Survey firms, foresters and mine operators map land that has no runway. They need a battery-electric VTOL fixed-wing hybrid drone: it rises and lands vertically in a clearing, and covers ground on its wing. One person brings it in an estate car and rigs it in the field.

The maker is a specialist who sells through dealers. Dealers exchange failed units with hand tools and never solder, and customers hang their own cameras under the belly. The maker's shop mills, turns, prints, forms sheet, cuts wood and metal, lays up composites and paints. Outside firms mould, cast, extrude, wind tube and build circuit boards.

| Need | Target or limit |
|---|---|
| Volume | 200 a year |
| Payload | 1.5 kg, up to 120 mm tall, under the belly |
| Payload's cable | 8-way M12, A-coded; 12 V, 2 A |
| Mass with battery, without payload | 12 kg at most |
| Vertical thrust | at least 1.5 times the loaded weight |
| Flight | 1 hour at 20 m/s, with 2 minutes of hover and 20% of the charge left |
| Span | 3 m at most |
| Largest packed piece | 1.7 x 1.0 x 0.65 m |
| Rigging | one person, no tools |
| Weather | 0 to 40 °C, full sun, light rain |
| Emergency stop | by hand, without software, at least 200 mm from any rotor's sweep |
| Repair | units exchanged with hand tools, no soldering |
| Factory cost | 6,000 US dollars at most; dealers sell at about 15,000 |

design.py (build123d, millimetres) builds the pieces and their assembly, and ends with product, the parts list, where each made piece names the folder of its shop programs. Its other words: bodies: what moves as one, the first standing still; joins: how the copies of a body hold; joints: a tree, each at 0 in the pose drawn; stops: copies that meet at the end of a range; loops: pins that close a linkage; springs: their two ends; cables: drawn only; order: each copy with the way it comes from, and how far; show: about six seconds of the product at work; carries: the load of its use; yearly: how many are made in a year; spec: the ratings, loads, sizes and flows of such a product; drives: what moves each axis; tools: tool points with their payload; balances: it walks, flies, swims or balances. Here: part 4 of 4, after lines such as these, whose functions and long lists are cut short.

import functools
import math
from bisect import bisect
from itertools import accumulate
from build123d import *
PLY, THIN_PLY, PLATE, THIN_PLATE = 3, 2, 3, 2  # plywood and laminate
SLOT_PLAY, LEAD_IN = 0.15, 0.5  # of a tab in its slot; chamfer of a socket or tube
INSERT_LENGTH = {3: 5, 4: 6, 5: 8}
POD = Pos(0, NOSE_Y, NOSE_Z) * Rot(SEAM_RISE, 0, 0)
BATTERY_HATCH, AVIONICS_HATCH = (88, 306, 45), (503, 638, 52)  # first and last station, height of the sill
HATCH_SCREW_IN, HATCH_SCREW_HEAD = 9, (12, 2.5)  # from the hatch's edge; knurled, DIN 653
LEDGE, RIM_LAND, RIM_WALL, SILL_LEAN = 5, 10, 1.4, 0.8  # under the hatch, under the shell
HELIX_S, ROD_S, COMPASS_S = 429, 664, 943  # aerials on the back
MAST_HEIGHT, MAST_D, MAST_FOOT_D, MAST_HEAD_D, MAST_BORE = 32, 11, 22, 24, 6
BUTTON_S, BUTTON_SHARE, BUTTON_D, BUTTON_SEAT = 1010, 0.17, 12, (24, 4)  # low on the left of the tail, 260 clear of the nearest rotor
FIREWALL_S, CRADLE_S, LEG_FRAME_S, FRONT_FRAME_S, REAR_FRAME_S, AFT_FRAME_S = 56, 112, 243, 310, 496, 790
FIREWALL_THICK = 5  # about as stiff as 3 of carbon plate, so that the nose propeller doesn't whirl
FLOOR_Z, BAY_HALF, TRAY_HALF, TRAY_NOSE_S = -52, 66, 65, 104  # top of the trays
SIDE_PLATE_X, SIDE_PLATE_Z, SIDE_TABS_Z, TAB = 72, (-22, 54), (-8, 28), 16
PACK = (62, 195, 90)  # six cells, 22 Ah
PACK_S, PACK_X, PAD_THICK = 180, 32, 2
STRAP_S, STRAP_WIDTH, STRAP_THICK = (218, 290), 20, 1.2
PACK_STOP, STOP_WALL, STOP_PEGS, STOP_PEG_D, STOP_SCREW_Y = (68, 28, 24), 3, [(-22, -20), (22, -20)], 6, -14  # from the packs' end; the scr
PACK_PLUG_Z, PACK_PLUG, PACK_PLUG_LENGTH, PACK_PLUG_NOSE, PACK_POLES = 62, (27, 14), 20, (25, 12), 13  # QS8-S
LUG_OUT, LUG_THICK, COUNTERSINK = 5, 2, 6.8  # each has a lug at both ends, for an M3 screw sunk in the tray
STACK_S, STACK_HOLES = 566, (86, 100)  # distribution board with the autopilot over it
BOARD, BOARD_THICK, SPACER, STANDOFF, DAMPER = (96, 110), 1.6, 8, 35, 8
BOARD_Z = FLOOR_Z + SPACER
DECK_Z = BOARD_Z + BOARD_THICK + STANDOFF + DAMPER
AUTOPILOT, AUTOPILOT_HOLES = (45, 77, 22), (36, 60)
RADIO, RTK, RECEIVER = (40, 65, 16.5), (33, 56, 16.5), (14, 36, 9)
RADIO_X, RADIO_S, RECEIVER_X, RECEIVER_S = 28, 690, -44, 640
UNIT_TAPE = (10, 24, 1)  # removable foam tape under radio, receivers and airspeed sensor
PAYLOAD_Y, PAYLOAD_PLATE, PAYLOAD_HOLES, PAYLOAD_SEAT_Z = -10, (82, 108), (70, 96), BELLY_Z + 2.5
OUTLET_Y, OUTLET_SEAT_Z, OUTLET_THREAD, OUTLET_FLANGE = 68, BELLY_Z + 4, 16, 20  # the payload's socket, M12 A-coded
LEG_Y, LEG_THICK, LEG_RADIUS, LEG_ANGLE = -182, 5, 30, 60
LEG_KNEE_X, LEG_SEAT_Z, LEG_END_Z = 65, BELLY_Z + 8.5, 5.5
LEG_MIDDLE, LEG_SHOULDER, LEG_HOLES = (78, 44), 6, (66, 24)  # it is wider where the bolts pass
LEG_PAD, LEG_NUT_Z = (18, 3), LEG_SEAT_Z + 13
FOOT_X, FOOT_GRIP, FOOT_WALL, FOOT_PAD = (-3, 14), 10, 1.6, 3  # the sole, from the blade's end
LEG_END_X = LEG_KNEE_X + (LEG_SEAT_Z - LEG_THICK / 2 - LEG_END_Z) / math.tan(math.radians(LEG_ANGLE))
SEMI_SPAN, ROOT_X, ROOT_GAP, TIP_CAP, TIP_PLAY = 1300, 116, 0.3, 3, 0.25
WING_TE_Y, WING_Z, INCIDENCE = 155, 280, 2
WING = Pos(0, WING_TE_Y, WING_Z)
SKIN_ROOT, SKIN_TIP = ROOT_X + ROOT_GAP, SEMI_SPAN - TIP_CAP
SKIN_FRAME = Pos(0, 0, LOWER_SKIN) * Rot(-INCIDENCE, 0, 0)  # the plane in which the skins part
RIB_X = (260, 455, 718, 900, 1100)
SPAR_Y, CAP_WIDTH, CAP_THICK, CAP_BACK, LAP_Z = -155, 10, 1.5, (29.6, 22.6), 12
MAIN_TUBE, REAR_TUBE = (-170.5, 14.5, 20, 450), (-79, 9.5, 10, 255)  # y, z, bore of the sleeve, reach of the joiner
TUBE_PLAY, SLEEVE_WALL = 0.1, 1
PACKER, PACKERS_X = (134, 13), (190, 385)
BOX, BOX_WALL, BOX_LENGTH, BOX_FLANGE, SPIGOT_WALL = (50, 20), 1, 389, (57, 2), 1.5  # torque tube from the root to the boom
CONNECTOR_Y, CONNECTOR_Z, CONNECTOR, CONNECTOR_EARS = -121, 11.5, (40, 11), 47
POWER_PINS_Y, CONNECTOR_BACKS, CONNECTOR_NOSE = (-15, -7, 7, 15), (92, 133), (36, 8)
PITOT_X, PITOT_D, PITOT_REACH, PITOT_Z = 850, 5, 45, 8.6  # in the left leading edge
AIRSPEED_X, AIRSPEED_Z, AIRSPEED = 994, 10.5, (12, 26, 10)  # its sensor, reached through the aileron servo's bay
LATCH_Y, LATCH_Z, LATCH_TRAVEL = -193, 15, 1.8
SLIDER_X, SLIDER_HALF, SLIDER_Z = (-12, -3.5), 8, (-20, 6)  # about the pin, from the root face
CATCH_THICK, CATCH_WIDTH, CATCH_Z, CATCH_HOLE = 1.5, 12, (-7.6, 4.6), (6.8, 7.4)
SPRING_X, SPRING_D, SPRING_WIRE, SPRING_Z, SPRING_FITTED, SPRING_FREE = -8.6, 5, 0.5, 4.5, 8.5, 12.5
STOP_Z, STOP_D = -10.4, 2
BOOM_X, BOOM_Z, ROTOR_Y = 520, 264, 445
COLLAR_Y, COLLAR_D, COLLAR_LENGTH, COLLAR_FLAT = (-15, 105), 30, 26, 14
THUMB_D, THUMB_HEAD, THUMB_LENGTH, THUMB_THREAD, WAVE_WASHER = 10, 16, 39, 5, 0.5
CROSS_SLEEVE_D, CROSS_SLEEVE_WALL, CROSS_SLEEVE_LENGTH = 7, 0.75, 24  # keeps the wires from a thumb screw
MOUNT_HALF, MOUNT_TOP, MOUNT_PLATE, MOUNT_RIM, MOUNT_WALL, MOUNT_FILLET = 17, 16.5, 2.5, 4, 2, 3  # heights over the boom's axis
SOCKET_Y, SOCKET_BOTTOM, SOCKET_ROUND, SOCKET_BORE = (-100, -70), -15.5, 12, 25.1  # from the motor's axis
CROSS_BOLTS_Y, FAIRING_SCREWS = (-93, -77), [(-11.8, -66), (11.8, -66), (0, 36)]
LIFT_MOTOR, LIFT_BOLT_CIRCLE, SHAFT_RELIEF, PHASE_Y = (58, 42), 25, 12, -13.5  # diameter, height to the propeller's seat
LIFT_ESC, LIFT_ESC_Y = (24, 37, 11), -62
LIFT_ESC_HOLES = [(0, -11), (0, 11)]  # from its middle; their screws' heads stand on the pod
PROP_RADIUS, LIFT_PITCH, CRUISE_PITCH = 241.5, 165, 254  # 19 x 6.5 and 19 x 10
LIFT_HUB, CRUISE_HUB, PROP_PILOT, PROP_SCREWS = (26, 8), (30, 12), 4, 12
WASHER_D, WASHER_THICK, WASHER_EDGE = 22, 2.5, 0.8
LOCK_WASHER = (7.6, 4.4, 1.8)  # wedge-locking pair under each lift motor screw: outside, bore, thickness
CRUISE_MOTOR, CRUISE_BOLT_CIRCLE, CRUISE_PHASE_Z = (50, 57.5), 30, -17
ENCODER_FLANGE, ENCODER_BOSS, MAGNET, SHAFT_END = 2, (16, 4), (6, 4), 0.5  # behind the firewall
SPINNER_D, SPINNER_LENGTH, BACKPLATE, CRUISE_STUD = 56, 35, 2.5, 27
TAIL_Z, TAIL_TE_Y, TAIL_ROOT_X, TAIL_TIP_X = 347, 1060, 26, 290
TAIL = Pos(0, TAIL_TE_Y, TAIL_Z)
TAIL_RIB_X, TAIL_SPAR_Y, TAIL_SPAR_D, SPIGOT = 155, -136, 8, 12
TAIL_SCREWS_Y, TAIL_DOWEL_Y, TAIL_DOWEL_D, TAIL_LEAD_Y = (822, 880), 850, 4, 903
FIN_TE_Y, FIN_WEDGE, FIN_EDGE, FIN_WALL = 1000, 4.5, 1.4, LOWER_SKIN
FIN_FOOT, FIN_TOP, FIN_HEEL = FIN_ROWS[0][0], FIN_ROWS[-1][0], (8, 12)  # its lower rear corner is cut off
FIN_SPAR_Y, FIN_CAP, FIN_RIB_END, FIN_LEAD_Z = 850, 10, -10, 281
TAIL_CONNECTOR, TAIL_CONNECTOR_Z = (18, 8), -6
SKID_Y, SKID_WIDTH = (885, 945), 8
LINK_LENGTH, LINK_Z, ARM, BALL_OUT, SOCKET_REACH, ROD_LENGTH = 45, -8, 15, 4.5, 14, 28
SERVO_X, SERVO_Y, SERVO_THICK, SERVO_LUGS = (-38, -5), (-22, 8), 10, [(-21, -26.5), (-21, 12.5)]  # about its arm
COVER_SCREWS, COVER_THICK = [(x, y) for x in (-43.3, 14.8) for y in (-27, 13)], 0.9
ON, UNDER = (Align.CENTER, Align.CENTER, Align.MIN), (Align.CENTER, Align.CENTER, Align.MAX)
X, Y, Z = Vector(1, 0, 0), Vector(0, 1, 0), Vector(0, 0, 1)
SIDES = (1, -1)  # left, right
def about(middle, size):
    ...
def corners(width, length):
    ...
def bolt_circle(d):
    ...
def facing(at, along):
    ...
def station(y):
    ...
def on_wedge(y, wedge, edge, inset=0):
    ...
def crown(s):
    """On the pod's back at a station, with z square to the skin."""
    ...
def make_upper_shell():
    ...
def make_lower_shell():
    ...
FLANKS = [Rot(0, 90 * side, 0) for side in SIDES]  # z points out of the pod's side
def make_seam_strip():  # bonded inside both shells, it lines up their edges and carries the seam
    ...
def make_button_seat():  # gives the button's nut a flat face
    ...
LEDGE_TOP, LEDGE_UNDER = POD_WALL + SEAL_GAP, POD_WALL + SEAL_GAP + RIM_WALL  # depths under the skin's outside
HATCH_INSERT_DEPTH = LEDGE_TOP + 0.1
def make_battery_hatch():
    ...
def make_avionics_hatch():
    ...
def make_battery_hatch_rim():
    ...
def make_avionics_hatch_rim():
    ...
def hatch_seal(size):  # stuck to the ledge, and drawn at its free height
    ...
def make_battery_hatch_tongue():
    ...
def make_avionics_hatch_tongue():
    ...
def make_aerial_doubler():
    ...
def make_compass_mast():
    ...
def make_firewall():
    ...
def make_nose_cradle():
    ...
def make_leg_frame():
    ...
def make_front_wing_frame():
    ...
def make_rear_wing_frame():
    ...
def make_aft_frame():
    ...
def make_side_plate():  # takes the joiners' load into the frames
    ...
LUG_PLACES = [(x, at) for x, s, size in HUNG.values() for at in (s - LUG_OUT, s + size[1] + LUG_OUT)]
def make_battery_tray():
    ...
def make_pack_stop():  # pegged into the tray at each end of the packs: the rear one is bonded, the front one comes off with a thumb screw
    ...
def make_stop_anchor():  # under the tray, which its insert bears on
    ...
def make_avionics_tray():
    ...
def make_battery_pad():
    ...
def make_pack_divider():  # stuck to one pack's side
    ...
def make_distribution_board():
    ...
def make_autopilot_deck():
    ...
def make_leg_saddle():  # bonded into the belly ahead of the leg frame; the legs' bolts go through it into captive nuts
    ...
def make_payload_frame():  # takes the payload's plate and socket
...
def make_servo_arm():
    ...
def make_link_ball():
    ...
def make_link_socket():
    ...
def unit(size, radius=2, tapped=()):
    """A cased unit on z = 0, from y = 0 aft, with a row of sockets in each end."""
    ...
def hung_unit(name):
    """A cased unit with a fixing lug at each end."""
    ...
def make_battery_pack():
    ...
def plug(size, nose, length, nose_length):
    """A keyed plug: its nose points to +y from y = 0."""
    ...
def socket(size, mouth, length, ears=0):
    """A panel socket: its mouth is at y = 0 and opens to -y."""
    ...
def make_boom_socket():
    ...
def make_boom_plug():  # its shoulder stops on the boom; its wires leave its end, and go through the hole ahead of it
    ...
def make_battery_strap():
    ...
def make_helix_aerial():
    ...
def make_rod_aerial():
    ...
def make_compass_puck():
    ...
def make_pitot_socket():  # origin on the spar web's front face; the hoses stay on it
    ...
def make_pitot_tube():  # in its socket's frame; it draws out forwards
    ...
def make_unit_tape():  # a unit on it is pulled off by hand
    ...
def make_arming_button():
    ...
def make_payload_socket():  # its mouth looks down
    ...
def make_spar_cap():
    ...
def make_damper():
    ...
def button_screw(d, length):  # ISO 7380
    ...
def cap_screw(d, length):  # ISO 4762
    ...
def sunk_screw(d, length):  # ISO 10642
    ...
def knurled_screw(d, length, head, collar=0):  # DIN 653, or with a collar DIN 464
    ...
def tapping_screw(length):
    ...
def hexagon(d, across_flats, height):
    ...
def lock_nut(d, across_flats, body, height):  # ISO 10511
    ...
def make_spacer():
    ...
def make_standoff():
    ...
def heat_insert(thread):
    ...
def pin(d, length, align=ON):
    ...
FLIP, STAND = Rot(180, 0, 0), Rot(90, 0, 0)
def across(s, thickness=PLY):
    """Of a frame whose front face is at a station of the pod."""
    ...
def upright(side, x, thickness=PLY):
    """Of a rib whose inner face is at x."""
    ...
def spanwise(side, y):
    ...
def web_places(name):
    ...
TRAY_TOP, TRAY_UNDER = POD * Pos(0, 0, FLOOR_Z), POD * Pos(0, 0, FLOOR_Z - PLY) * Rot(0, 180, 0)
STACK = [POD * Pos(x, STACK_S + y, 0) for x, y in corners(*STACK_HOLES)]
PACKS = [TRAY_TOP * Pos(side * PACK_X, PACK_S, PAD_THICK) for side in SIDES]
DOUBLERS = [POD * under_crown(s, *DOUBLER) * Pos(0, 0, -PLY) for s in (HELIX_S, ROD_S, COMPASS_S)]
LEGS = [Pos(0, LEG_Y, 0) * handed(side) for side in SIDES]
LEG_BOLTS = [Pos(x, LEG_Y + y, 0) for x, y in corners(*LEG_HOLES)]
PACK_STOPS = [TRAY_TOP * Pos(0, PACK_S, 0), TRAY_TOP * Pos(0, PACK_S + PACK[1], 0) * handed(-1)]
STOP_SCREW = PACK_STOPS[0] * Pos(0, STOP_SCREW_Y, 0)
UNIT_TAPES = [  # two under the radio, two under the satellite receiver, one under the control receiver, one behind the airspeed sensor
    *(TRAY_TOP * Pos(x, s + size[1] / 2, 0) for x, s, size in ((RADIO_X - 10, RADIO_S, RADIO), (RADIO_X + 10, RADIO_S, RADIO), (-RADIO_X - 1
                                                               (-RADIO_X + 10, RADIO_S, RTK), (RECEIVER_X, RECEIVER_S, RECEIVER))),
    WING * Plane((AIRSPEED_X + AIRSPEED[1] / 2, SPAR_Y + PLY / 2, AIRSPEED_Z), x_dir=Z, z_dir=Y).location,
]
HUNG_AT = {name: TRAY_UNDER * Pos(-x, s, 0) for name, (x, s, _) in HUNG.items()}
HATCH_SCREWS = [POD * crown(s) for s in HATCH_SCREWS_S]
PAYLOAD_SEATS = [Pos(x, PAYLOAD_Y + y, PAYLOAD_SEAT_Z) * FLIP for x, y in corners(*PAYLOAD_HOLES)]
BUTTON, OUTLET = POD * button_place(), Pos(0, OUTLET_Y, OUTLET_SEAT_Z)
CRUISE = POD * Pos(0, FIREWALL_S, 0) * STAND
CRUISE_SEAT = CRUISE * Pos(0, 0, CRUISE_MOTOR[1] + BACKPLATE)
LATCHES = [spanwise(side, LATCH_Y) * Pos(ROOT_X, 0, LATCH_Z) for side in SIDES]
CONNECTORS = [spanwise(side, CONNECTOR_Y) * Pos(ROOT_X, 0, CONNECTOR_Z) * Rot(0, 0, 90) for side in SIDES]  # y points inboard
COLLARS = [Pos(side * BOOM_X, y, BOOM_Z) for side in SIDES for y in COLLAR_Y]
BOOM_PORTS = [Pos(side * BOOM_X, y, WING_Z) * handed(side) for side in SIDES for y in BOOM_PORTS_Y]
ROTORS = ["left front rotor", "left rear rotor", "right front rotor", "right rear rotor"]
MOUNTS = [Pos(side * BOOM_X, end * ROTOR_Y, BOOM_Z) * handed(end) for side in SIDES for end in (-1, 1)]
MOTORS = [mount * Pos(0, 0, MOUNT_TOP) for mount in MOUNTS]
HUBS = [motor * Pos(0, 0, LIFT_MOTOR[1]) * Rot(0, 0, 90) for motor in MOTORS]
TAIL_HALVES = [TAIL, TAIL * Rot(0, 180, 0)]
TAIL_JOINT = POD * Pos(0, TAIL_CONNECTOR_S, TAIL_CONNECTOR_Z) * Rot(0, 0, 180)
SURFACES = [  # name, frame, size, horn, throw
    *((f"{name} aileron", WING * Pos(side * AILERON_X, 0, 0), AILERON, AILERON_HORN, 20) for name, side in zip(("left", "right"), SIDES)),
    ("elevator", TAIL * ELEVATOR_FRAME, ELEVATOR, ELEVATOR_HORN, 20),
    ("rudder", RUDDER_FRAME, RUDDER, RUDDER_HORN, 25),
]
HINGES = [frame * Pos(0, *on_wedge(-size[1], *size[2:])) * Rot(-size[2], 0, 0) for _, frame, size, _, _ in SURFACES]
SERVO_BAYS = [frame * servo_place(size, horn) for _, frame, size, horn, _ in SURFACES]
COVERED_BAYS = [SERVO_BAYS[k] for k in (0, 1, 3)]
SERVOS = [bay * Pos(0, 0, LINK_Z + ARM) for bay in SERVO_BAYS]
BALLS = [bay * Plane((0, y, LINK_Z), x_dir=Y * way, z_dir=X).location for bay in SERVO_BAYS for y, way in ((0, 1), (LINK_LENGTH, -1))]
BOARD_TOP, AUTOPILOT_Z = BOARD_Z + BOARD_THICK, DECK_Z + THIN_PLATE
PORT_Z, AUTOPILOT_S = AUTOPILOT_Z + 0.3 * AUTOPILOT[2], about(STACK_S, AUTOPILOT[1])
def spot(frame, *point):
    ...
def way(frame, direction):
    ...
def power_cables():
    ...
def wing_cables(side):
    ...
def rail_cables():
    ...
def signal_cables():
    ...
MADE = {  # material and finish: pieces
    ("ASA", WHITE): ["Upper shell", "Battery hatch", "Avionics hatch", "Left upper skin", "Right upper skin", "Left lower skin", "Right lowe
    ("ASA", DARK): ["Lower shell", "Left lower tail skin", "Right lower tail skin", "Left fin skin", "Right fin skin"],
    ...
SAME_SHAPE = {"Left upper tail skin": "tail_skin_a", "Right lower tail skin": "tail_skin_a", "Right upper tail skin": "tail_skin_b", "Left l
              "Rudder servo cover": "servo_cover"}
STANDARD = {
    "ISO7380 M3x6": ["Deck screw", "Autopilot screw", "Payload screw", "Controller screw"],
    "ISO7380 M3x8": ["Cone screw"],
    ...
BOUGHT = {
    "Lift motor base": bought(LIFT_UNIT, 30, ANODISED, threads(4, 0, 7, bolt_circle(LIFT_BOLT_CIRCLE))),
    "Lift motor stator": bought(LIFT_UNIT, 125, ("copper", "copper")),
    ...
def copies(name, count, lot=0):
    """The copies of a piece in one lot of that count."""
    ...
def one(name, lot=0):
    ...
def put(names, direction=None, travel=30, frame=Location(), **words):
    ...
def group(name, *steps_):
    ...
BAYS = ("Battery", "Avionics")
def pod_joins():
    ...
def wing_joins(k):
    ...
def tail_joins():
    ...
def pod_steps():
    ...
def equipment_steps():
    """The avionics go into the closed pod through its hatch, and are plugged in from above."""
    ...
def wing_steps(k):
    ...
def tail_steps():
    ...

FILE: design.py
def field_steps():
    yield group("left pack", put("Battery pack-1"), put("Pack divider-1", -X))
    yield from (put(name, path=[way(POD, Y * (BATTERY_HATCH[1] - LEDGE - PACK[1] - 1 - PACK_S)), way(POD, Z * 150)]) for name in ("@left pack", "Battery pack-2"))
    yield from (put("Pack stop-1", Z, 150, POD), put("Stop screw-1", Z, 150, POD))
    yield from (put(copies("Battery strap", 2), in_place="threaded"), put(copies("Battery plug", 2), path=[way(POD, Y * -14), way(POD, Z * 100)]))
    for k, (bay, edge, end) in enumerate(zip(BAYS, (BATTERY_HATCH[1], AVIONICS_HATCH[0]), (-1, 1))):
        hook = POD * crown(edge + end * LEDGE) * Pos(0, 0, -LEDGE_UNDER)
        yield group(f"{bay} hatch", put(f"{bay} hatch-1"), put([f"{bay} hatch tongue-1", one("Hatch washer", k)], -Z, 60, POD))
        yield put(f"@{bay} hatch", turn={"at": spot(hook), "axis": [end, 0, 0], "angle": 4}, path=[way(hook * Rot(2 * end, 0, 0), Y * 8 * end), way(POD, Z * 60)])
        yield put(one("Hatch screw", k), Z, 20, HATCH_SCREWS[k])
    yield from (put(f"{name}-1", Z, 50, CRUISE) for name in ("Spinner backplate", "Cruise propeller", "Propeller nut washer", "Propeller nut", "Spinner", "Spinner screw"))
    yield from (put(names, Z) for names in (LIFT_PROPELLERS, copies("Propeller washer", 4), copies("Propeller screw", 8)))


LIFT_PROPELLERS = ["Clockwise propeller-1", "Anticlockwise propeller-1", "Anticlockwise propeller-2", "Clockwise propeller-2"]


def hinge(name, frame, axis, on="frame", **words):
    return {"name": name, "type": "hinge", "on": on, "moves": name, "at": spot(frame), "axis": way(frame, axis), **words}


def servo_ratings(size):
    """At a surface's hinge: the servo's own, through its arm and the horn."""
    ratio = (on_wedge(-size[1], *size[2:])[1] - LINK_Z) / ARM
    return {"rated": round(0.6 * ratio, 2), "peak": round(0.9 * ratio, 2), "speed": round(600 / ratio)}


def spin(lift, cruise=0):
    return {**{name: 360 * lift * sense for name, sense in zip(ROTORS, (-1, 1, 1, -1))}, "cruise propeller": 360 * cruise}


def stick(roll, pitch, yaw):
    return {"left aileron": roll, "right aileron": -roll, "elevator": pitch, "rudder": yaw}


if __name__ == "__main__":
    upper_shell, lower_shell, battery_hatch, avionics_hatch = make_upper_shell(), make_lower_shell(), make_battery_hatch(), make_avionics_hatch()
    side_plate, seam_strip, doubler, pack_stop = make_side_plate(), make_seam_strip(), make_aerial_doubler(), make_pack_stop()
    leg_pad, foot, foot_pad = make_leg_pad(), make_foot(), make_foot_pad()
    root_rib, boom_rib, spar_web, spar_cap = make_root_rib(), make_boom_rib(), make_spar_web(), make_spar_cap()
    packer, torque_box, root_spigot, rear_rib_1, rear_rib_2 = make_sleeve_packer(), make_torque_box(), make_root_spigot(), make_rear_rib_1(), make_rear_rib_2()
    nose_web, box_web, inner_middle_web, inner_web, outer_front_web, outer_middle_web, rear_web, edge_web = map(wing_web, WEBS)
    rib_1, rib_2, rib_3, rib_4, rib_5 = (wing_rib(k + 1) for k in range(len(RIB_X)))
    slider, latch_plate, latch_pin, latch_spring = make_latch_slider(), make_latch_plate(), make_latch_pin(), make_latch_spring()
    boom, collar, thumb_screw, pylon = make_boom(), make_boom_collar(), make_thumb_screw(), make_pylon()
    boom_socket, boom_plug, cross_sleeve, wave_washer = make_boom_socket(), make_boom_plug(), make_cross_sleeve(), tube(10, 5.3, WAVE_WASHER)
    mount, pod_fairing, propeller_washer, lock_washer = make_motor_mount(), make_pod_fairing(), make_propeller_washer(), tube(*LOCK_WASHER)
    aileron, aileron_hinge, horn, frame, cover = make_aileron(), make_aileron_hinge(), make_control_horn(), make_servo_frame(), make_servo_cover()
    skin_a, skin_b, tail_rib, tail_web, tail_tip, fin_wedge = make_tail_skin_a(), make_tail_skin_b(), make_tail_rib(), make_tail_web(), make_tail_tip(), make_fin_wedge()
    tail_nose_strip, hatch_screw, hatch_washer = make_tail_nose_strip(), knurled_screw(3, 10, HATCH_SCREW_HEAD), tube(8, 2.8, 1.5)
    lift_base, lift_stator, lift_bell, bearing = motor_base(LIFT_MOTOR[1], LIFT_BOLT_CIRCLE), motor_stator(*LIFT_MOTOR), make_lift_motor_bell(), tube(15, 6.06, 5)
    anticlockwise, clockwise, lift_controller = make_anticlockwise_propeller(), make_clockwise_propeller(), unit(LIFT_ESC, 2, LIFT_ESC_HOLES)
    servo_case, servo_arm, link_ball, link_socket, pushrod = make_servo_case(), make_servo_arm(), make_link_ball(), make_link_socket(), pin(2, ROD_LENGTH, UNDER)
    pack, strap, pack_plug = make_battery_pack(), make_battery_strap(), plug(PACK_PLUG, [size + 0.04 for size in PACK_PLUG_NOSE], PACK_PLUG_LENGTH, 10)
    root_socket = socket(CONNECTOR, CONNECTOR_NOSE, ROOT_X - CONNECTOR_BACKS[0], CONNECTOR_EARS)
    root_plug = plug(CONNECTOR, CONNECTOR_NOSE, CONNECTOR_BACKS[1] - SPAR_ROOT, SPAR_ROOT - ROOT_X + 6.5)
    main_joiner, rear_joiner = (tube(bore - TUBE_PLAY, inside, 2 * reach, LEAD_IN) for (_, _, bore, reach), inside in ((MAIN_TUBE, 17), (REAR_TUBE, 8)))
    main_sleeve, rear_sleeve = (tube(bore + 2 * SLEEVE_WALL, bore, length) for (_, _, bore, _), length in ((MAIN_TUBE, 345), (REAR_TUBE, 150)))
    spacer, standoff, damper, unit_tape = make_spacer(), make_standoff(), make_damper(), make_unit_tape()
    m3x6, m3x8, m3x20, m3x35, m4x10, m4x12, m4x20, m4x25 = (button_screw(*size) for size in ((3, 6), (3, 8), (3, 20), (3, 35), (4, 10), (4, 12), (4, 20), (4, 25)))
    m3x16, sunk_m3x10, short_tapping, long_tapping = cap_screw(3, 16), sunk_screw(3, 10), tapping_screw(6.5), tapping_screw(9.5)
    insert_m3, insert_m4, insert_m5 = (heat_insert(d) for d in INSERT_LENGTH)
    nut_m2, nut_m3, nut_m10, latch_stop = hexagon(2, 4, 1.6), hexagon(3, 5.5, 2.4), hexagon(10, 16, 5), pin(STOP_D, 14)
    lock_nut_m2, lock_nut_m3, lock_nut_m4 = lock_nut(2, 4, 1.6, 2.2), lock_nut(3, 5.5, 2.4, 4), lock_nut(4, 7, 3.2, 5)

    assembly = Compound(children=[
        POD * lower_shell,  # Lower shell-1
        POD * upper_shell,  # Upper shell-1
        POD * battery_hatch,  # Battery hatch-1
        POD * avionics_hatch,  # Avionics hatch-1
        *[POD * place * seam_strip for place in FLANKS],  # Seam strip
        POD * make_battery_hatch_rim(),  # Battery hatch rim-1
        POD * make_avionics_hatch_rim(),  # Avionics hatch rim-1
        POD * hatch_seal(BATTERY_HATCH),  # Battery hatch seal-1
        POD * hatch_seal(AVIONICS_HATCH),  # Avionics hatch seal-1
        POD * make_battery_hatch_tongue(),  # Battery hatch tongue-1
        POD * make_avionics_hatch_tongue(),  # Avionics hatch tongue-1
        *[place * Pos(0, 0, -HATCH_INSERT_DEPTH) * insert_m3 for place in HATCH_SCREWS],  # Hatch insert
        *[place * Pos(0, 0, -HATCH_INSERT_DEPTH) * hatch_washer for place in HATCH_SCREWS],  # Hatch washer
        *[place * hatch_screw for place in HATCH_SCREWS],  # Hatch screw
        across(FIREWALL_S, FIREWALL_THICK) * make_firewall(),  # Firewall-1
        across(CRADLE_S) * make_nose_cradle(),  # Nose cradle-1
        across(LEG_FRAME_S) * make_leg_frame(),  # Leg frame-1
        across(FRONT_FRAME_S) * make_front_wing_frame(),  # Front wing frame-1
        across(REAR_FRAME_S) * make_rear_wing_frame(),  # Rear wing frame-1
        across(AFT_FRAME_S) * make_aft_frame(),  # Aft frame-1
        *[POD * upright(side, SIDE_PLATE_X) * side_plate for side in SIDES],  # Side plate
        TRAY_TOP * Pos(0, 0, -PLY) * make_battery_tray(),  # Battery tray-1
        TRAY_TOP * Pos(0, 0, -PLY) * make_avionics_tray(),  # Avionics tray-1
        POD * make_leg_saddle(),  # Leg saddle-1
        LEGS[0] * make_leg(),  # Leg-1
        *[place * Pos(LEG_HOLES[0] / 2, 0, LEG_SEAT_Z) * leg_pad for place in LEGS],  # Leg pad
        *[place * foot for place in LEGS],  # Foot
        *[place * Pos(LEG_END_X, 0, 0) * foot_pad for place in LEGS],  # Foot pad
        *[place * Pos(0, 0, LEG_NUT_Z) * lock_nut_m4 for place in LEG_BOLTS],  # Leg nut
        *[place * Pos(0, 0, LEG_SEAT_Z - LEG_THICK) * FLIP * m4x25 for place in LEG_BOLTS],  # Leg screw
        POD * make_payload_frame(),  # Payload frame-1
        Pos(0, PAYLOAD_Y, PAYLOAD_SEAT_Z - THIN_PLATE) * make_payload_plate(),  # Payload plate-1
        *[seat * insert_m3 for seat in PAYLOAD_SEATS],  # Payload insert
        *[seat * Pos(0, 0, THIN_PLATE) * m3x6 for seat in PAYLOAD_SEATS],  # Payload screw
        OUTLET * make_payload_socket(),  # Payload socket-1
        OUTLET * Pos(0, 0, 2) * hexagon(OUTLET_THREAD, 19, 3),  # Payload socket nut-1
        POD * make_button_seat(),  # Button seat-1
        BUTTON * FLIP * make_arming_button(),  # Arming button-1
        BUTTON * FLIP * Pos(0, 0, BUTTON_SEAT[1]) * hexagon(BUTTON_D, 18, 6),  # Button nut-1

        TRAY_TOP * Pos(0, PACK_S + PACK[1] / 2, 0) * make_battery_pad(),  # Battery pad-1
        *[place * pack for place in PACKS],  # Battery pack
        TRAY_TOP * Pos(0, PACK_S + PACK[1] / 2, PAD_THICK + PACK[2] / 2) * span(-PAD_THICK / 2).location * make_pack_divider(),  # Pack divider-1
        *[place * Pos(0, 0, PACK_PLUG_Z) * pack_plug for place in PACKS],  # Battery plug
        *[TRAY_TOP * Pos(0, s, 0) * strap for s in STRAP_S],  # Battery strap
        *[place * pack_stop for place in PACK_STOPS],  # Pack stop
        STOP_SCREW * Pos(0, 0, -PLY) * make_stop_anchor(),  # Stop anchor-1
        STOP_SCREW * Pos(0, 0, -PLY) * insert_m4,  # Stop insert-1
        STOP_SCREW * Pos(0, 0, STOP_WALL) * knurled_screw(4, 12, (16, 3.5), 6),  # Stop screw-1
        HUNG_AT["Cruise controller"] * hung_unit("Cruise controller"),  # Cruise controller-1
        HUNG_AT["Main fuse"] * hung_unit("Main fuse"),  # Main fuse-1
        HUNG_AT["Master switch"] * hung_unit("Master switch"),  # Master switch-1
        HUNG_AT["Current sensor"] * hung_unit("Current sensor"),  # Current sensor-1
        *[TRAY_TOP * Pos(x, s, 0) * sunk_m3x10 for x, s in LUG_PLACES],  # Lug screw
        *[TRAY_TOP * Pos(x, s, -PLY - LUG_THICK) * FLIP * lock_nut_m3 for x, s in LUG_PLACES],  # Lug nut
        *[place * Pos(0, 0, FLOOR_Z) * spacer for place in STACK],  # Spacer
        *[place * Pos(0, 0, FLOOR_Z - PLY) * FLIP * m3x20 for place in STACK],  # Board screw
        POD * Pos(0, STACK_S, BOARD_Z) * make_distribution_board(),  # Distribution board-1
        *[place * Pos(0, 0, BOARD_TOP) * standoff for place in STACK],  # Standoff
        *[place * Pos(0, 0, DECK_Z - DAMPER) * damper for place in STACK],  # Damper
        POD * Pos(0, STACK_S, DECK_Z) * make_autopilot_deck(),  # Autopilot deck-1
        *[place * Pos(0, 0, AUTOPILOT_Z) * m3x6 for place in STACK],  # Deck screw
        POD * Pos(0, AUTOPILOT_S[0], AUTOPILOT_Z) * unit(AUTOPILOT, 3, corners(*AUTOPILOT_HOLES)),  # Autopilot-1
        *[POD * Pos(x, STACK_S + y, DECK_Z) * FLIP * m3x6 for x, y in corners(*AUTOPILOT_HOLES)],  # Autopilot screw
        *[place * unit_tape for place in UNIT_TAPES],  # Unit tape
        TRAY_TOP * Pos(RADIO_X, RADIO_S, UNIT_TAPE[2]) * unit(RADIO),  # Radio-1
        TRAY_TOP * Pos(-RADIO_X, RADIO_S, UNIT_TAPE[2]) * unit(RTK),  # Satellite receiver-1
        TRAY_TOP * Pos(RECEIVER_X, RECEIVER_S, UNIT_TAPE[2]) * unit(RECEIVER, 1),  # Control receiver-1
        POD * crown(HELIX_S) * make_helix_aerial(),  # Helix aerial-1
        POD * crown(ROD_S) * make_rod_aerial(),  # Rod aerial-1
        POD * crown(COMPASS_S) * make_compass_mast(),  # Compass mast-1
        POD * crown(COMPASS_S) * Pos(0, 0, MAST_HEIGHT) * make_compass_puck(),  # Compass puck-1
        *[place * doubler for place in DOUBLERS],  # Aerial doubler
        *[place * FLIP * nut_m10 for place in DOUBLERS],  # Aerial nut

        CRUISE * motor_base(CRUISE_MOTOR[1], CRUISE_BOLT_CIRCLE),  # Cruise motor base-1
        CRUISE * motor_stator(*CRUISE_MOTOR),  # Cruise motor stator-1
        *[CRUISE * Pos(0, 0, z) * bearing for z in (1, CRUISE_MOTOR[1] - 14)],  # Cruise motor bearing
        CRUISE * make_cruise_motor_bell(),  # Cruise motor bell-1
        CRUISE * Pos(0, 0, SHAFT_END - MAGNET[1]) * pin(*MAGNET),  # Encoder magnet-1
        CRUISE * Pos(0, 0, -FIREWALL_THICK) * FLIP * make_cruise_encoder(),  # Cruise encoder-1
        *[CRUISE * Pos(x, y, -FIREWALL_THICK - ENCODER_FLANGE) * FLIP * m4x12 for x, y in bolt_circle(CRUISE_BOLT_CIRCLE)],  # Cruise motor screw
        CRUISE_SEAT * Pos(0, 0, -BACKPLATE) * tube(SPINNER_D, 8.05, BACKPLATE),  # Spinner backplate-1
        CRUISE_SEAT * propeller(CRUISE_PITCH, CRUISE_HUB, 8.05),  # Cruise propeller-1
        CRUISE_SEAT * Pos(0, 0, CRUISE_HUB[1]) * tube(16, 8.4, 1.6),  # Propeller nut washer-1
        CRUISE_SEAT * Pos(0, 0, CRUISE_HUB[1] + 1.6) * lock_nut(8, 13, 6.8, 9.2),  # Propeller nut-1
        CRUISE_SEAT * make_spinner(),  # Spinner-1
        CRUISE_SEAT * Pos(0, 0, SPINNER_SEAT) * cap_screw(4, 12),  # Spinner screw-1

        WING * make_left_root_fairing(),  # Left root fairing-1
        WING * make_right_root_fairing(),  # Right root fairing-1
        WING * facing((-MAIN_TUBE[3], *MAIN_TUBE[:2]), X) * main_joiner,  # Main joiner-1
        WING * facing((-REAR_TUBE[3], *REAR_TUBE[:2]), X) * rear_joiner,  # Rear joiner-1
        *[latch * slider for latch in LATCHES],  # Latch slider
        *[latch * span(SLIDER_X[1] - CATCH_THICK).location * latch_plate for latch in LATCHES],  # Latch plate
        *[latch * Pos(SPRING_X, 0, SPRING_Z) * latch_spring for latch in LATCHES],  # Latch spring
        *[latch * facing((0, 0, STOP_Z), -X) * latch_stop for latch in LATCHES],  # Latch stop
        *[latch * facing((ROOT_GAP, 0, 0), -X) * latch_pin for latch in LATCHES],  # Latch pin
        *[latch * facing((ROOT_GAP + PLATE, 0, 0), X) * lock_nut_m4 for latch in LATCHES],  # Latch pin nut
        *[place * root_socket for place in CONNECTORS],  # Root socket
        *[place * Pos(x, 2, 0) * STAND * short_tapping for place in CONNECTORS for x in about(0, CONNECTOR_EARS)],  # Socket screw
        *[place * Pos(0, ROOT_X - SPAR_ROOT, 0) * root_plug for place in CONNECTORS],  # Root plug

        WING * SKIN_FRAME * make_left_upper_skin(),  # Left upper skin-1
        WING * SKIN_FRAME * make_left_lower_skin(),  # Left lower skin-1
        WING * SKIN_FRAME * make_right_upper_skin(),  # Right upper skin-1
        WING * SKIN_FRAME * make_right_lower_skin(),  # Right lower skin-1
        WING * NOSE_FRAMES[0] * make_left_nose_strip(),  # Left nose strip-1
        WING * NOSE_FRAMES[1] * make_right_nose_strip(),  # Right nose strip-1
        WING * make_left_wing_tip(),  # Left wing tip-1
        WING * make_right_wing_tip(),  # Right wing tip-1
        *[WING * upright(side, SKIN_ROOT, PLATE) * root_rib for side in SIDES],  # Root rib
        *[WING * upright(side, RIB_X[0]) * rib_1 for side in SIDES],  # Wing rib 1
        *[WING * upright(side, RIB_X[1]) * rib_2 for side in SIDES],  # Wing rib 2
        *[WING * upright(side, RIB_X[2]) * rib_3 for side in SIDES],  # Wing rib 3
        *[WING * upright(side, RIB_X[3]) * rib_4 for side in SIDES],  # Wing rib 4
        *[WING * upright(side, RIB_X[4]) * rib_5 for side in SIDES],  # Wing rib 5
        *[WING * upright(side, RIB_X[0]) * rear_rib_1 for side in SIDES],  # Rear rib 1
        *[WING * upright(side, RIB_X[1]) * rear_rib_2 for side in SIDES],  # Rear rib 2
        *[spanwise(side, CONNECTOR_Y) * Pos(SPAR_ROOT, 0, 0) * root_spigot for side in SIDES],  # Root spigot
        *[spanwise(side, CONNECTOR_Y) * Pos((sum(BOX_X) - BOX_LENGTH) / 2, 0, 0) * torque_box for side in SIDES],  # Torque box
        *[WING * Pos(side * BOOM_X, 0, 0) * boom_rib for side in SIDES],  # Boom rib
        *[spanwise(side, SPAR_Y) * station(PLY / 2).location * spar_web for side in SIDES],  # Spar web
        *[spanwise(side, SPAR_Y - PLY) * Pos(x, 0, MAIN_TUBE[1]) * station(PLY / 2).location * packer for side in SIDES for x in PACKERS_X],  # Sleeve packer
        *[place * nose_web for place in web_places("Nose web")],  # Nose web
        *[place * box_web for place in web_places("Box web")],  # Box web
        *[place * inner_middle_web for place in web_places("Inner middle web")],  # Inner middle web
        *[place * inner_web for place in web_places("Inner web")],  # Inner web
        *[place * outer_front_web for place in web_places("Outer front web")],  # Outer front web
        *[place * outer_middle_web for place in web_places("Outer middle web")],  # Outer middle web
        *[place * rear_web for place in web_places("Rear web")],  # Rear web
        *[place * edge_web for place in web_places("Edge web")],  # Edge web
        *[spanwise(side, SPAR_Y) * Pos(SPAR_ROOT, 0, z) * Rot(0, slope, 0) * spar_cap for side in SIDES for z, slope in ((CAP_FOOT, 0), (cap_top(SPAR_ROOT) - CAP_THICK, CAP_SLOPE))],  # Spar cap
        *[WING * facing((side * SKIN_ROOT, *MAIN_TUBE[:2]), X * side) * main_sleeve for side in SIDES],  # Main sleeve

        *[WING * facing((side * SKIN_ROOT, *REAR_TUBE[:2]), X * side) * rear_sleeve for side in SIDES],  # Rear sleeve
        WING * Pos(PITOT_X, SPAR_Y - PLY / 2, PITOT_Z) * make_pitot_socket(),  # Pitot socket-1
        WING * Pos(PITOT_X, SPAR_Y - PLY / 2, PITOT_Z) * make_pitot_tube(),  # Pitot tube-1
        WING * Plane((AIRSPEED_X, SPAR_Y + PLY / 2 + UNIT_TAPE[2], AIRSPEED_Z), x_dir=Z, z_dir=Y).location * unit(AIRSPEED, 1),  # Airspeed sensor-1

        *[WING * Pos(side * BOOM_X, 0, 0) * pylon for side in SIDES],  # Pylon
        *[Pos(side * BOOM_X, 0, BOOM_Z) * boom for side in SIDES],  # Boom
        *[place * STAND * collar for place in COLLARS],  # Boom collar
        *[place * Pos(0, 0, -CROSS_SLEEVE_LENGTH / 2) * cross_sleeve for place in COLLARS],  # Cross sleeve
        *[place * Pos(0, 0, -COLLAR_FLAT) * FLIP * wave_washer for place in COLLARS],  # Thumb washer
        *[place * Pos(0, 0, -COLLAR_FLAT - WAVE_WASHER) * FLIP * thumb_screw for place in COLLARS],  # Thumb screw
        *[place * boom_socket for place in BOOM_PORTS],  # Boom socket
        *[place * boom_plug for place in BOOM_PORTS],  # Boom plug
        *[place * Pos(0, 0, WING_Z + CAP_FOOT - BOOM_Z) * FLIP * insert_m5 for place in COLLARS],  # Boom insert
        *[place * mount for place in MOUNTS],  # Motor mount
        *[place * Pos(0, y, MOUNT_TOP) * m3x35 for place in MOUNTS for y in CROSS_BOLTS_Y],  # Cross bolt
        *[place * Pos(0, y, SOCKET_BOTTOM) * FLIP * nut_m3 for place in MOUNTS for y in CROSS_BOLTS_Y],  # Cross bolt nut
        *[place * pod_fairing for place in MOUNTS],  # Pod fairing
        *[place * Pos(x, y, 0) * long_tapping for place in MOTORS for x, y in FAIRING_SCREWS],  # Fairing screw
        *[place * Pos(0, LIFT_ESC_Y, -MOUNT_PLATE) * Rot(0, 180, 0) * lift_controller for place in MOTORS],  # Lift controller
        *[place * Pos(x, y, 0) * m3x6 for place in MOTORS for x, y in CONTROLLER_SCREWS],  # Controller screw
        *[place * lift_base for place in MOTORS],  # Lift motor base
        *[place * lift_stator for place in MOTORS],  # Lift motor stator
        *[place * Pos(0, 0, z) * bearing for place in MOTORS for z in (1, LIFT_MOTOR[1] - 14)],  # Lift motor bearing
        *[hub * Pos(0, 0, -LIFT_MOTOR[1]) * lift_bell for hub in HUBS],  # Lift motor bell
        *[place * Pos(x, y, -MOUNT_PLATE) * FLIP * lock_washer for place in MOTORS for x, y in bolt_circle(LIFT_BOLT_CIRCLE)],  # Lift motor washer
        *[place * Pos(x, y, -MOUNT_PLATE - LOCK_WASHER[2]) * FLIP * m4x10 for place in MOTORS for x, y in bolt_circle(LIFT_BOLT_CIRCLE)],  # Lift motor screw
        *[hub * clockwise for hub in HUBS[::3]],  # Clockwise propeller
        *[hub * anticlockwise for hub in HUBS[1:3]],  # Anticlockwise propeller
        *[hub * Pos(0, 0, LIFT_HUB[1]) * propeller_washer for hub in HUBS],  # Propeller washer
        *[hub * Pos(x, 0, LIFT_HUB[1] + WASHER_THICK) * m3x16 for hub in HUBS for x in about(0, PROP_SCREWS)],  # Propeller screw

        POD * make_tail_ring(),  # Tail ring-1
        TAIL_JOINT * socket(TAIL_CONNECTOR, (15, 5), 14),  # Tail socket-1
        TAIL_JOINT * plug(TAIL_CONNECTOR, (15, 5), 10, 6.5),  # Tail plug-1
        *[POD * place * insert_m3 for place in cone_screws(CONE_INSERT_DEPTH)],  # Cone insert
        *[POD * place * m3x8 for place in cone_screws(0)],  # Cone screw
        POD * make_cone_collar(),  # Cone collar-1
        FIN_SIDE * make_left_fin_skin(),  # Left fin skin-1
        FIN_SIDE * make_right_fin_skin(),  # Right fin skin-1
        Location() * make_fin_cap(),  # Fin cap-1
        Location() * make_fin_nose_strip(),  # Fin nose strip-1
        station(FIN_SPAR_Y + PLY / 2).location * make_fin_spar(),  # Fin spar-1
        station(FIN_TE_Y + FIN_POST_Y + THIN_PLY).location * make_fin_post(),  # Fin post-1
        fin_level(FIN_FOOT + PLY).location * make_fin_foot(),  # Fin foot-1
        *[fin_level(z).location * fin_wedge for z in (RUDDER_GAP[0], RUDDER_GAP[1] + PLY)],  # Fin wedge
        Pos(0, sum(SKID_Y) / 2, FIN_FOOT - FOOT_PAD) * make_skid(),  # Skid-1
        *[Pos(0, y, FIN_TOP) * insert_m4 for y in TAIL_SCREWS_Y],  # Tailplane insert
        *[Pos(0, y, TAIL_Z + TAIL_SCREW_SEAT) * m4x20 for y in TAIL_SCREWS_Y],  # Tailplane screw
        Pos(0, TAIL_DOWEL_Y, FIN_TOP - 6) * pin(TAIL_DOWEL_D, 12),  # Tailplane dowel-1
        TAIL * make_tail_saddle(),  # Tail saddle-1
        TAIL * facing((-160, TAIL_SPAR_Y, 0), X) * tube(TAIL_SPAR_D, 6, 320),  # Tail spar-1
        TAIL_HALVES[0] * skin_a,  # Left upper tail skin-1
        TAIL_HALVES[1] * skin_a,  # Right lower tail skin-1
        TAIL_HALVES[0] * skin_b,  # Right upper tail skin-1
        TAIL_HALVES[1] * skin_b,  # Left lower tail skin-1
        *[half * span(TAIL_RIB_X).location * tail_rib for half in TAIL_HALVES],  # Tail rib
        *[half * station(TAIL_WEB_Y + THIN_PLY).location * tail_web for half in TAIL_HALVES],  # Tail web
        *[half * tail_nose_strip for half in TAIL_HALVES],  # Tail nose strip
        *[half * tail_tip for half in TAIL_HALVES],  # Tail tip

        *[surface[1] * aileron for surface in SURFACES[:2]],  # Aileron
        SURFACES[2][1] * make_elevator(),  # Elevator-1
        SURFACES[3][1] * make_rudder(),  # Rudder-1
        *[place * aileron_hinge for place in HINGES[:2]],  # Aileron hinge
        HINGES[2] * make_elevator_hinge(),  # Elevator hinge-1
        HINGES[3] * make_rudder_hinge(),  # Rudder hinge-1
        *[bay * Pos(0, LINK_LENGTH, 0) * span(-THIN_PLATE).location * horn for bay in SERVO_BAYS],  # Control horn
        *[bay * frame for bay in COVERED_BAYS],  # Servo frame
        *[place * servo_case for place in SERVOS],  # Servo case
        *[place * servo_arm for place in SERVOS],  # Servo arm
        *[bay * Pos(x, y, SERVO_FOOT) * FLIP * short_tapping for bay in SERVO_BAYS for x, y in SERVO_LUGS],  # Servo screw
        *[place * link_ball for place in BALLS],  # Link ball
        *[place * Pos(0, 0, BALL_OUT) * link_socket for place in BALLS],  # Link socket
        *[place * Pos(0, 0, -THIN_PLATE) * FLIP * lock_nut_m2 for place in BALLS],  # Ball nut
        *[bay * Pos(BALL_OUT, (LINK_LENGTH - ROD_LENGTH) / 2, LINK_Z) * STAND * pushrod for bay in SERVO_BAYS],  # Pushrod
        *[place * facing((SOCKET_REACH, 0, BALL_OUT), X) * nut_m2 for place in BALLS],  # Pushrod nut
        *[bay * cover for bay in SERVO_BAYS[:2]],  # Servo cover
        SERVO_BAYS[3] * cover,  # Rudder servo cover-1
        *[bay * Pos(x, y, -COVER_THICK) * FLIP * short_tapping for bay in COVERED_BAYS for x, y in COVER_SCREWS],  # Cover screw
    ])

SURFACE_COPIES = [("Aileron-1", "Aileron hinge-1"), ("Aileron-2", "Aileron hinge-2"), ("Elevator-1", "Elevator hinge-1"), ("Rudder-1", "Rudder hinge-1")]
CONTROLS = [(k, name, throw) for k, (name, *_, throw) in enumerate(SURFACES)]
CATCHES = ["left latch", "right latch"]

product = {
    "name": "VTOL fixed-wing hybrid drone",
    "yearly": 200,
    "pieces": {
        **{name: {"folder": SAME_SHAPE.get(name, name.lower().replace(" ", "_")), "material": material, "finish": finish} for (material, finish), names in MADE.items() for name in names},
        **{name: {"bought": standard} for standard, names in STANDARD.items() for name in names},
        **BOUGHT,
    },
    "bodies": {
        "frame": ["Lower shell-1"],
        **{name: [one("Lift motor bell", k), LIFT_PROPELLERS[k], one("Propeller washer", k), *copies("Propeller screw", 2, k)] for k, name in enumerate(ROTORS)},
        "cruise propeller": [one(name) for name in ("Cruise motor bell", "Encoder magnet", "Spinner backplate", "Cruise propeller", "Propeller nut washer", "Propeller nut", "Spinner", "Spinner screw")],
        **{name: [SURFACE_COPIES[k][0], one("Control horn", k), one("Link ball", 2 * k + 1), one("Ball nut", 2 * k + 1)] for k, name, _ in CONTROLS},
        **{f"{name} servo": [one("Servo arm", k), one("Link ball", 2 * k), one("Ball nut", 2 * k)] for k, name, _ in CONTROLS},
        **{f"{name} rod": [one("Pushrod", k), *copies("Link socket", 2, k), *copies("Pushrod nut", 2, k)] for k, name, _ in CONTROLS},
        **{name: [one("Latch slider", k), one("Latch plate", k)] for k, name in enumerate(CATCHES)},
    },
    # Each lift controller is screwed to its aluminium mount over thermal paste, which is not listed
    # Ribs, webs and caps are bonded wherever they meet each other or a skin; the main joins are listed
    # Sleeves and the blind-mate plugs are bonded while wing, boom and pod are put together, which sets them in line.
    # Screws in metal threads, and plain nuts, are set with threadlocker, which is not listed; knurled screws go in dry, against a wave or rubber washer, and the lift motors' screws against wedge-locking washers
    "joins": [*pod_joins(), *wing_joins(0), *wing_joins(1), *tail_joins()],
    "joints": [
        *(hinge(name, MOTORS[k], Z) for k, name in enumerate(ROTORS)),
        hinge("cruise propeller", CRUISE, Z),
        *(hinge(name, HINGES[k], X, range=[-throw, throw], flexes=SURFACE_COPIES[k][1]) for k, name, throw in CONTROLS),
        *(hinge(f"{name} servo", SERVOS[k], X) for k, name, _ in CONTROLS),
        *(hinge(f"{name} rod", BALLS[2 * k] * Pos(0, 0, BALL_OUT), Z, f"{name} servo") for k, name, _ in CONTROLS),
        *({**hinge(name, LATCHES[k], Z, range=[0, LATCH_TRAVEL]), "type": "slide"} for k, name in enumerate(CATCHES)),
    ],
    "loops": [{"between": [f"{name} rod", name], "at": spot(BALLS[2 * k + 1], 0, 0, BALL_OUT), "axis": way(BALLS[2 * k + 1], Z)} for k, name, _ in CONTROLS],
    "stops": [{"joint": name, "at": at, "between": [one("Latch slider", k), one("Latch stop", k)]} for k, name in enumerate(CATCHES) for at in (0, LATCH_TRAVEL)],
    "springs": [{"copy": one("Latch spring", k), "from": ["frame", spot(LATCHES[k], SPRING_X, 0, SPRING_Z + SPRING_FITTED)], "to": [name, spot(LATCHES[k], SPRING_X, 0, SPRING_Z)]}
                for k, name in enumerate(CATCHES)],
    "drives": [
        *({"joint": name, "by": [one("Lift motor stator", k), one("Lift motor bell", k)], "rated": 1, "peak": 1.7, "speed": 36500} for k, name in enumerate(ROTORS)),
        {"joint": "cruise propeller", "by": ["Cruise motor stator-1", "Cruise motor bell-1"], "rated": 1.2, "peak": 2, "speed": 38000},
        *({"joint": name, "by": [one("Servo case", k), one("Servo arm", k)], **servo_ratings(SURFACES[k][2])} for k, name, _ in CONTROLS),
    ],
    "tools": [{"on": "Payload plate-1", "at": [0, PAYLOAD_Y, PAYLOAD_SEAT_Z - THIN_PLATE], "payload_kg": 1.5}],
    "balances": True,
    # Rails
    #   44.4 V, 47 A in hover; the autopilot limits it to 120 A, for seconds. Two packs in series, each with its protection board and isolated by its anti-spark plug;
    #   8 AWG through the 100 A fuse and the master switch (plus) and the current sensor (minus) to the distribution board.
    #   Four step-down converters on that board, each behind a 2 A fuse: 7.4 V 5 A to the two aileron servos and 7.4 V 5 A to the two tail servos (2.1 A each at stall),
    #   5 V 3 A to the autopilot, and 12 V 3 A to the radio and the payload's socket.
    # Stop
    #   The arming button works the master switch on a pair of its own, with no software between: latched in, it takes the supply from all five controllers.
    #   The switch's gate driver is fed from its input, and has a minus lead of its own to the current sensor's main terminal.
    #   Packs, hatches and propellers are handled with it in. It is let out from behind the tail, and the motors are then started by radio.
    # Drives
    #   Lift motors, 36 N at 4500 rpm in hover with the payload, and 65 N at 6100 rpm and 29 A at full throttle: a controller in each pod, limited to 29 A,
    #   on a 30 A fuse, a 16 AWG pair and a signal lead with its own return, through the root connector, the wing, the boom's connector and the boom. They sense back-EMF and brake electrically.
    #   In cruise the autopilot starts them before the wing stalls, at an airspeed to be set from flight tests.
    #   Cruise motor, 6450 rpm and 33 A at full throttle: the controller under the battery tray, limited to 36 A, on a 40 A fuse, a 14 AWG pair and a signal lead.
    #   It reads the encoder behind the firewall, and holds the blades level whenever the throttle is shut.
    #   Servos, with their own potentiometers: the ailerons' through the root connectors, the elevator's and the rudder's through the tail connector.
    # Inputs of the autopilot, each on its own lead
    #   Current sensor (current and voltage; its sense lead comes from the master switch's output), airspeed sensor (left root connector; two hoses from the pitot tube),
    #   compass puck, satellite receiver (helix aerial; position out, corrections in), radio (rod aerial), control receiver.
    #   The payload's socket has 12 V behind a 2 A fuse of its own on the board, a serial line and a trigger.
    # Nothing is soldered in the pod: the battery's leads end in ring lugs, the controllers' pairs in XT60 plugs and the rails in latching plugs, all on top of the board.
    # Each voltage has a plug series of its own, so that no lead fits the socket of another: JST VH for 7.4 V, JST XA for 12 V, Molex Micro-Fit for 5 V.
    # The other leads end in keyed plugs on their units, with slack to draw these out; plugs and slack are not drawn
    "cables": [*power_cables(), *wing_cables(1), *wing_cables(-1), *rail_cables(), *signal_cables()],
    "order": [*pod_steps(), *equipment_steps(), *tail_steps(), *wing_steps(0), *wing_steps(1), *field_steps()],
    "show": [
        {"move": spin(4), "seconds": 1.6, "steady": True},  # climb
        {"move": {**spin(7, 3), **stick(0, 15, 0)}, "seconds": 1.4, "steady": True},  # transition
        {"move": {**spin(7, 6), **stick(20, -20, 25)}, "seconds": 1, "steady": True},  # turns on the wing
        {"move": {**spin(7, 9), **stick(-20, 20, -25)}, "seconds": 1, "steady": True},
        {"move": {**spin(10, 10), **stick(0, 0, 0)}, "seconds": 1.2, "steady": True},  # back to the hover
    ],
    "carries": [{"on": ["Payload plate-1"], "newtons": 15}],
    "spec": {
        "size": [2 * SEMI_SPAN, None, None],
        "grams": 12000,
        "volts": 44.4,
        "loads": [{"on": one("Motor mount", k), "newtons": 65, "way": [0, 0, 1], "at": spot(MOTORS[k])} for k in range(len(ROTORS))],
    },
}
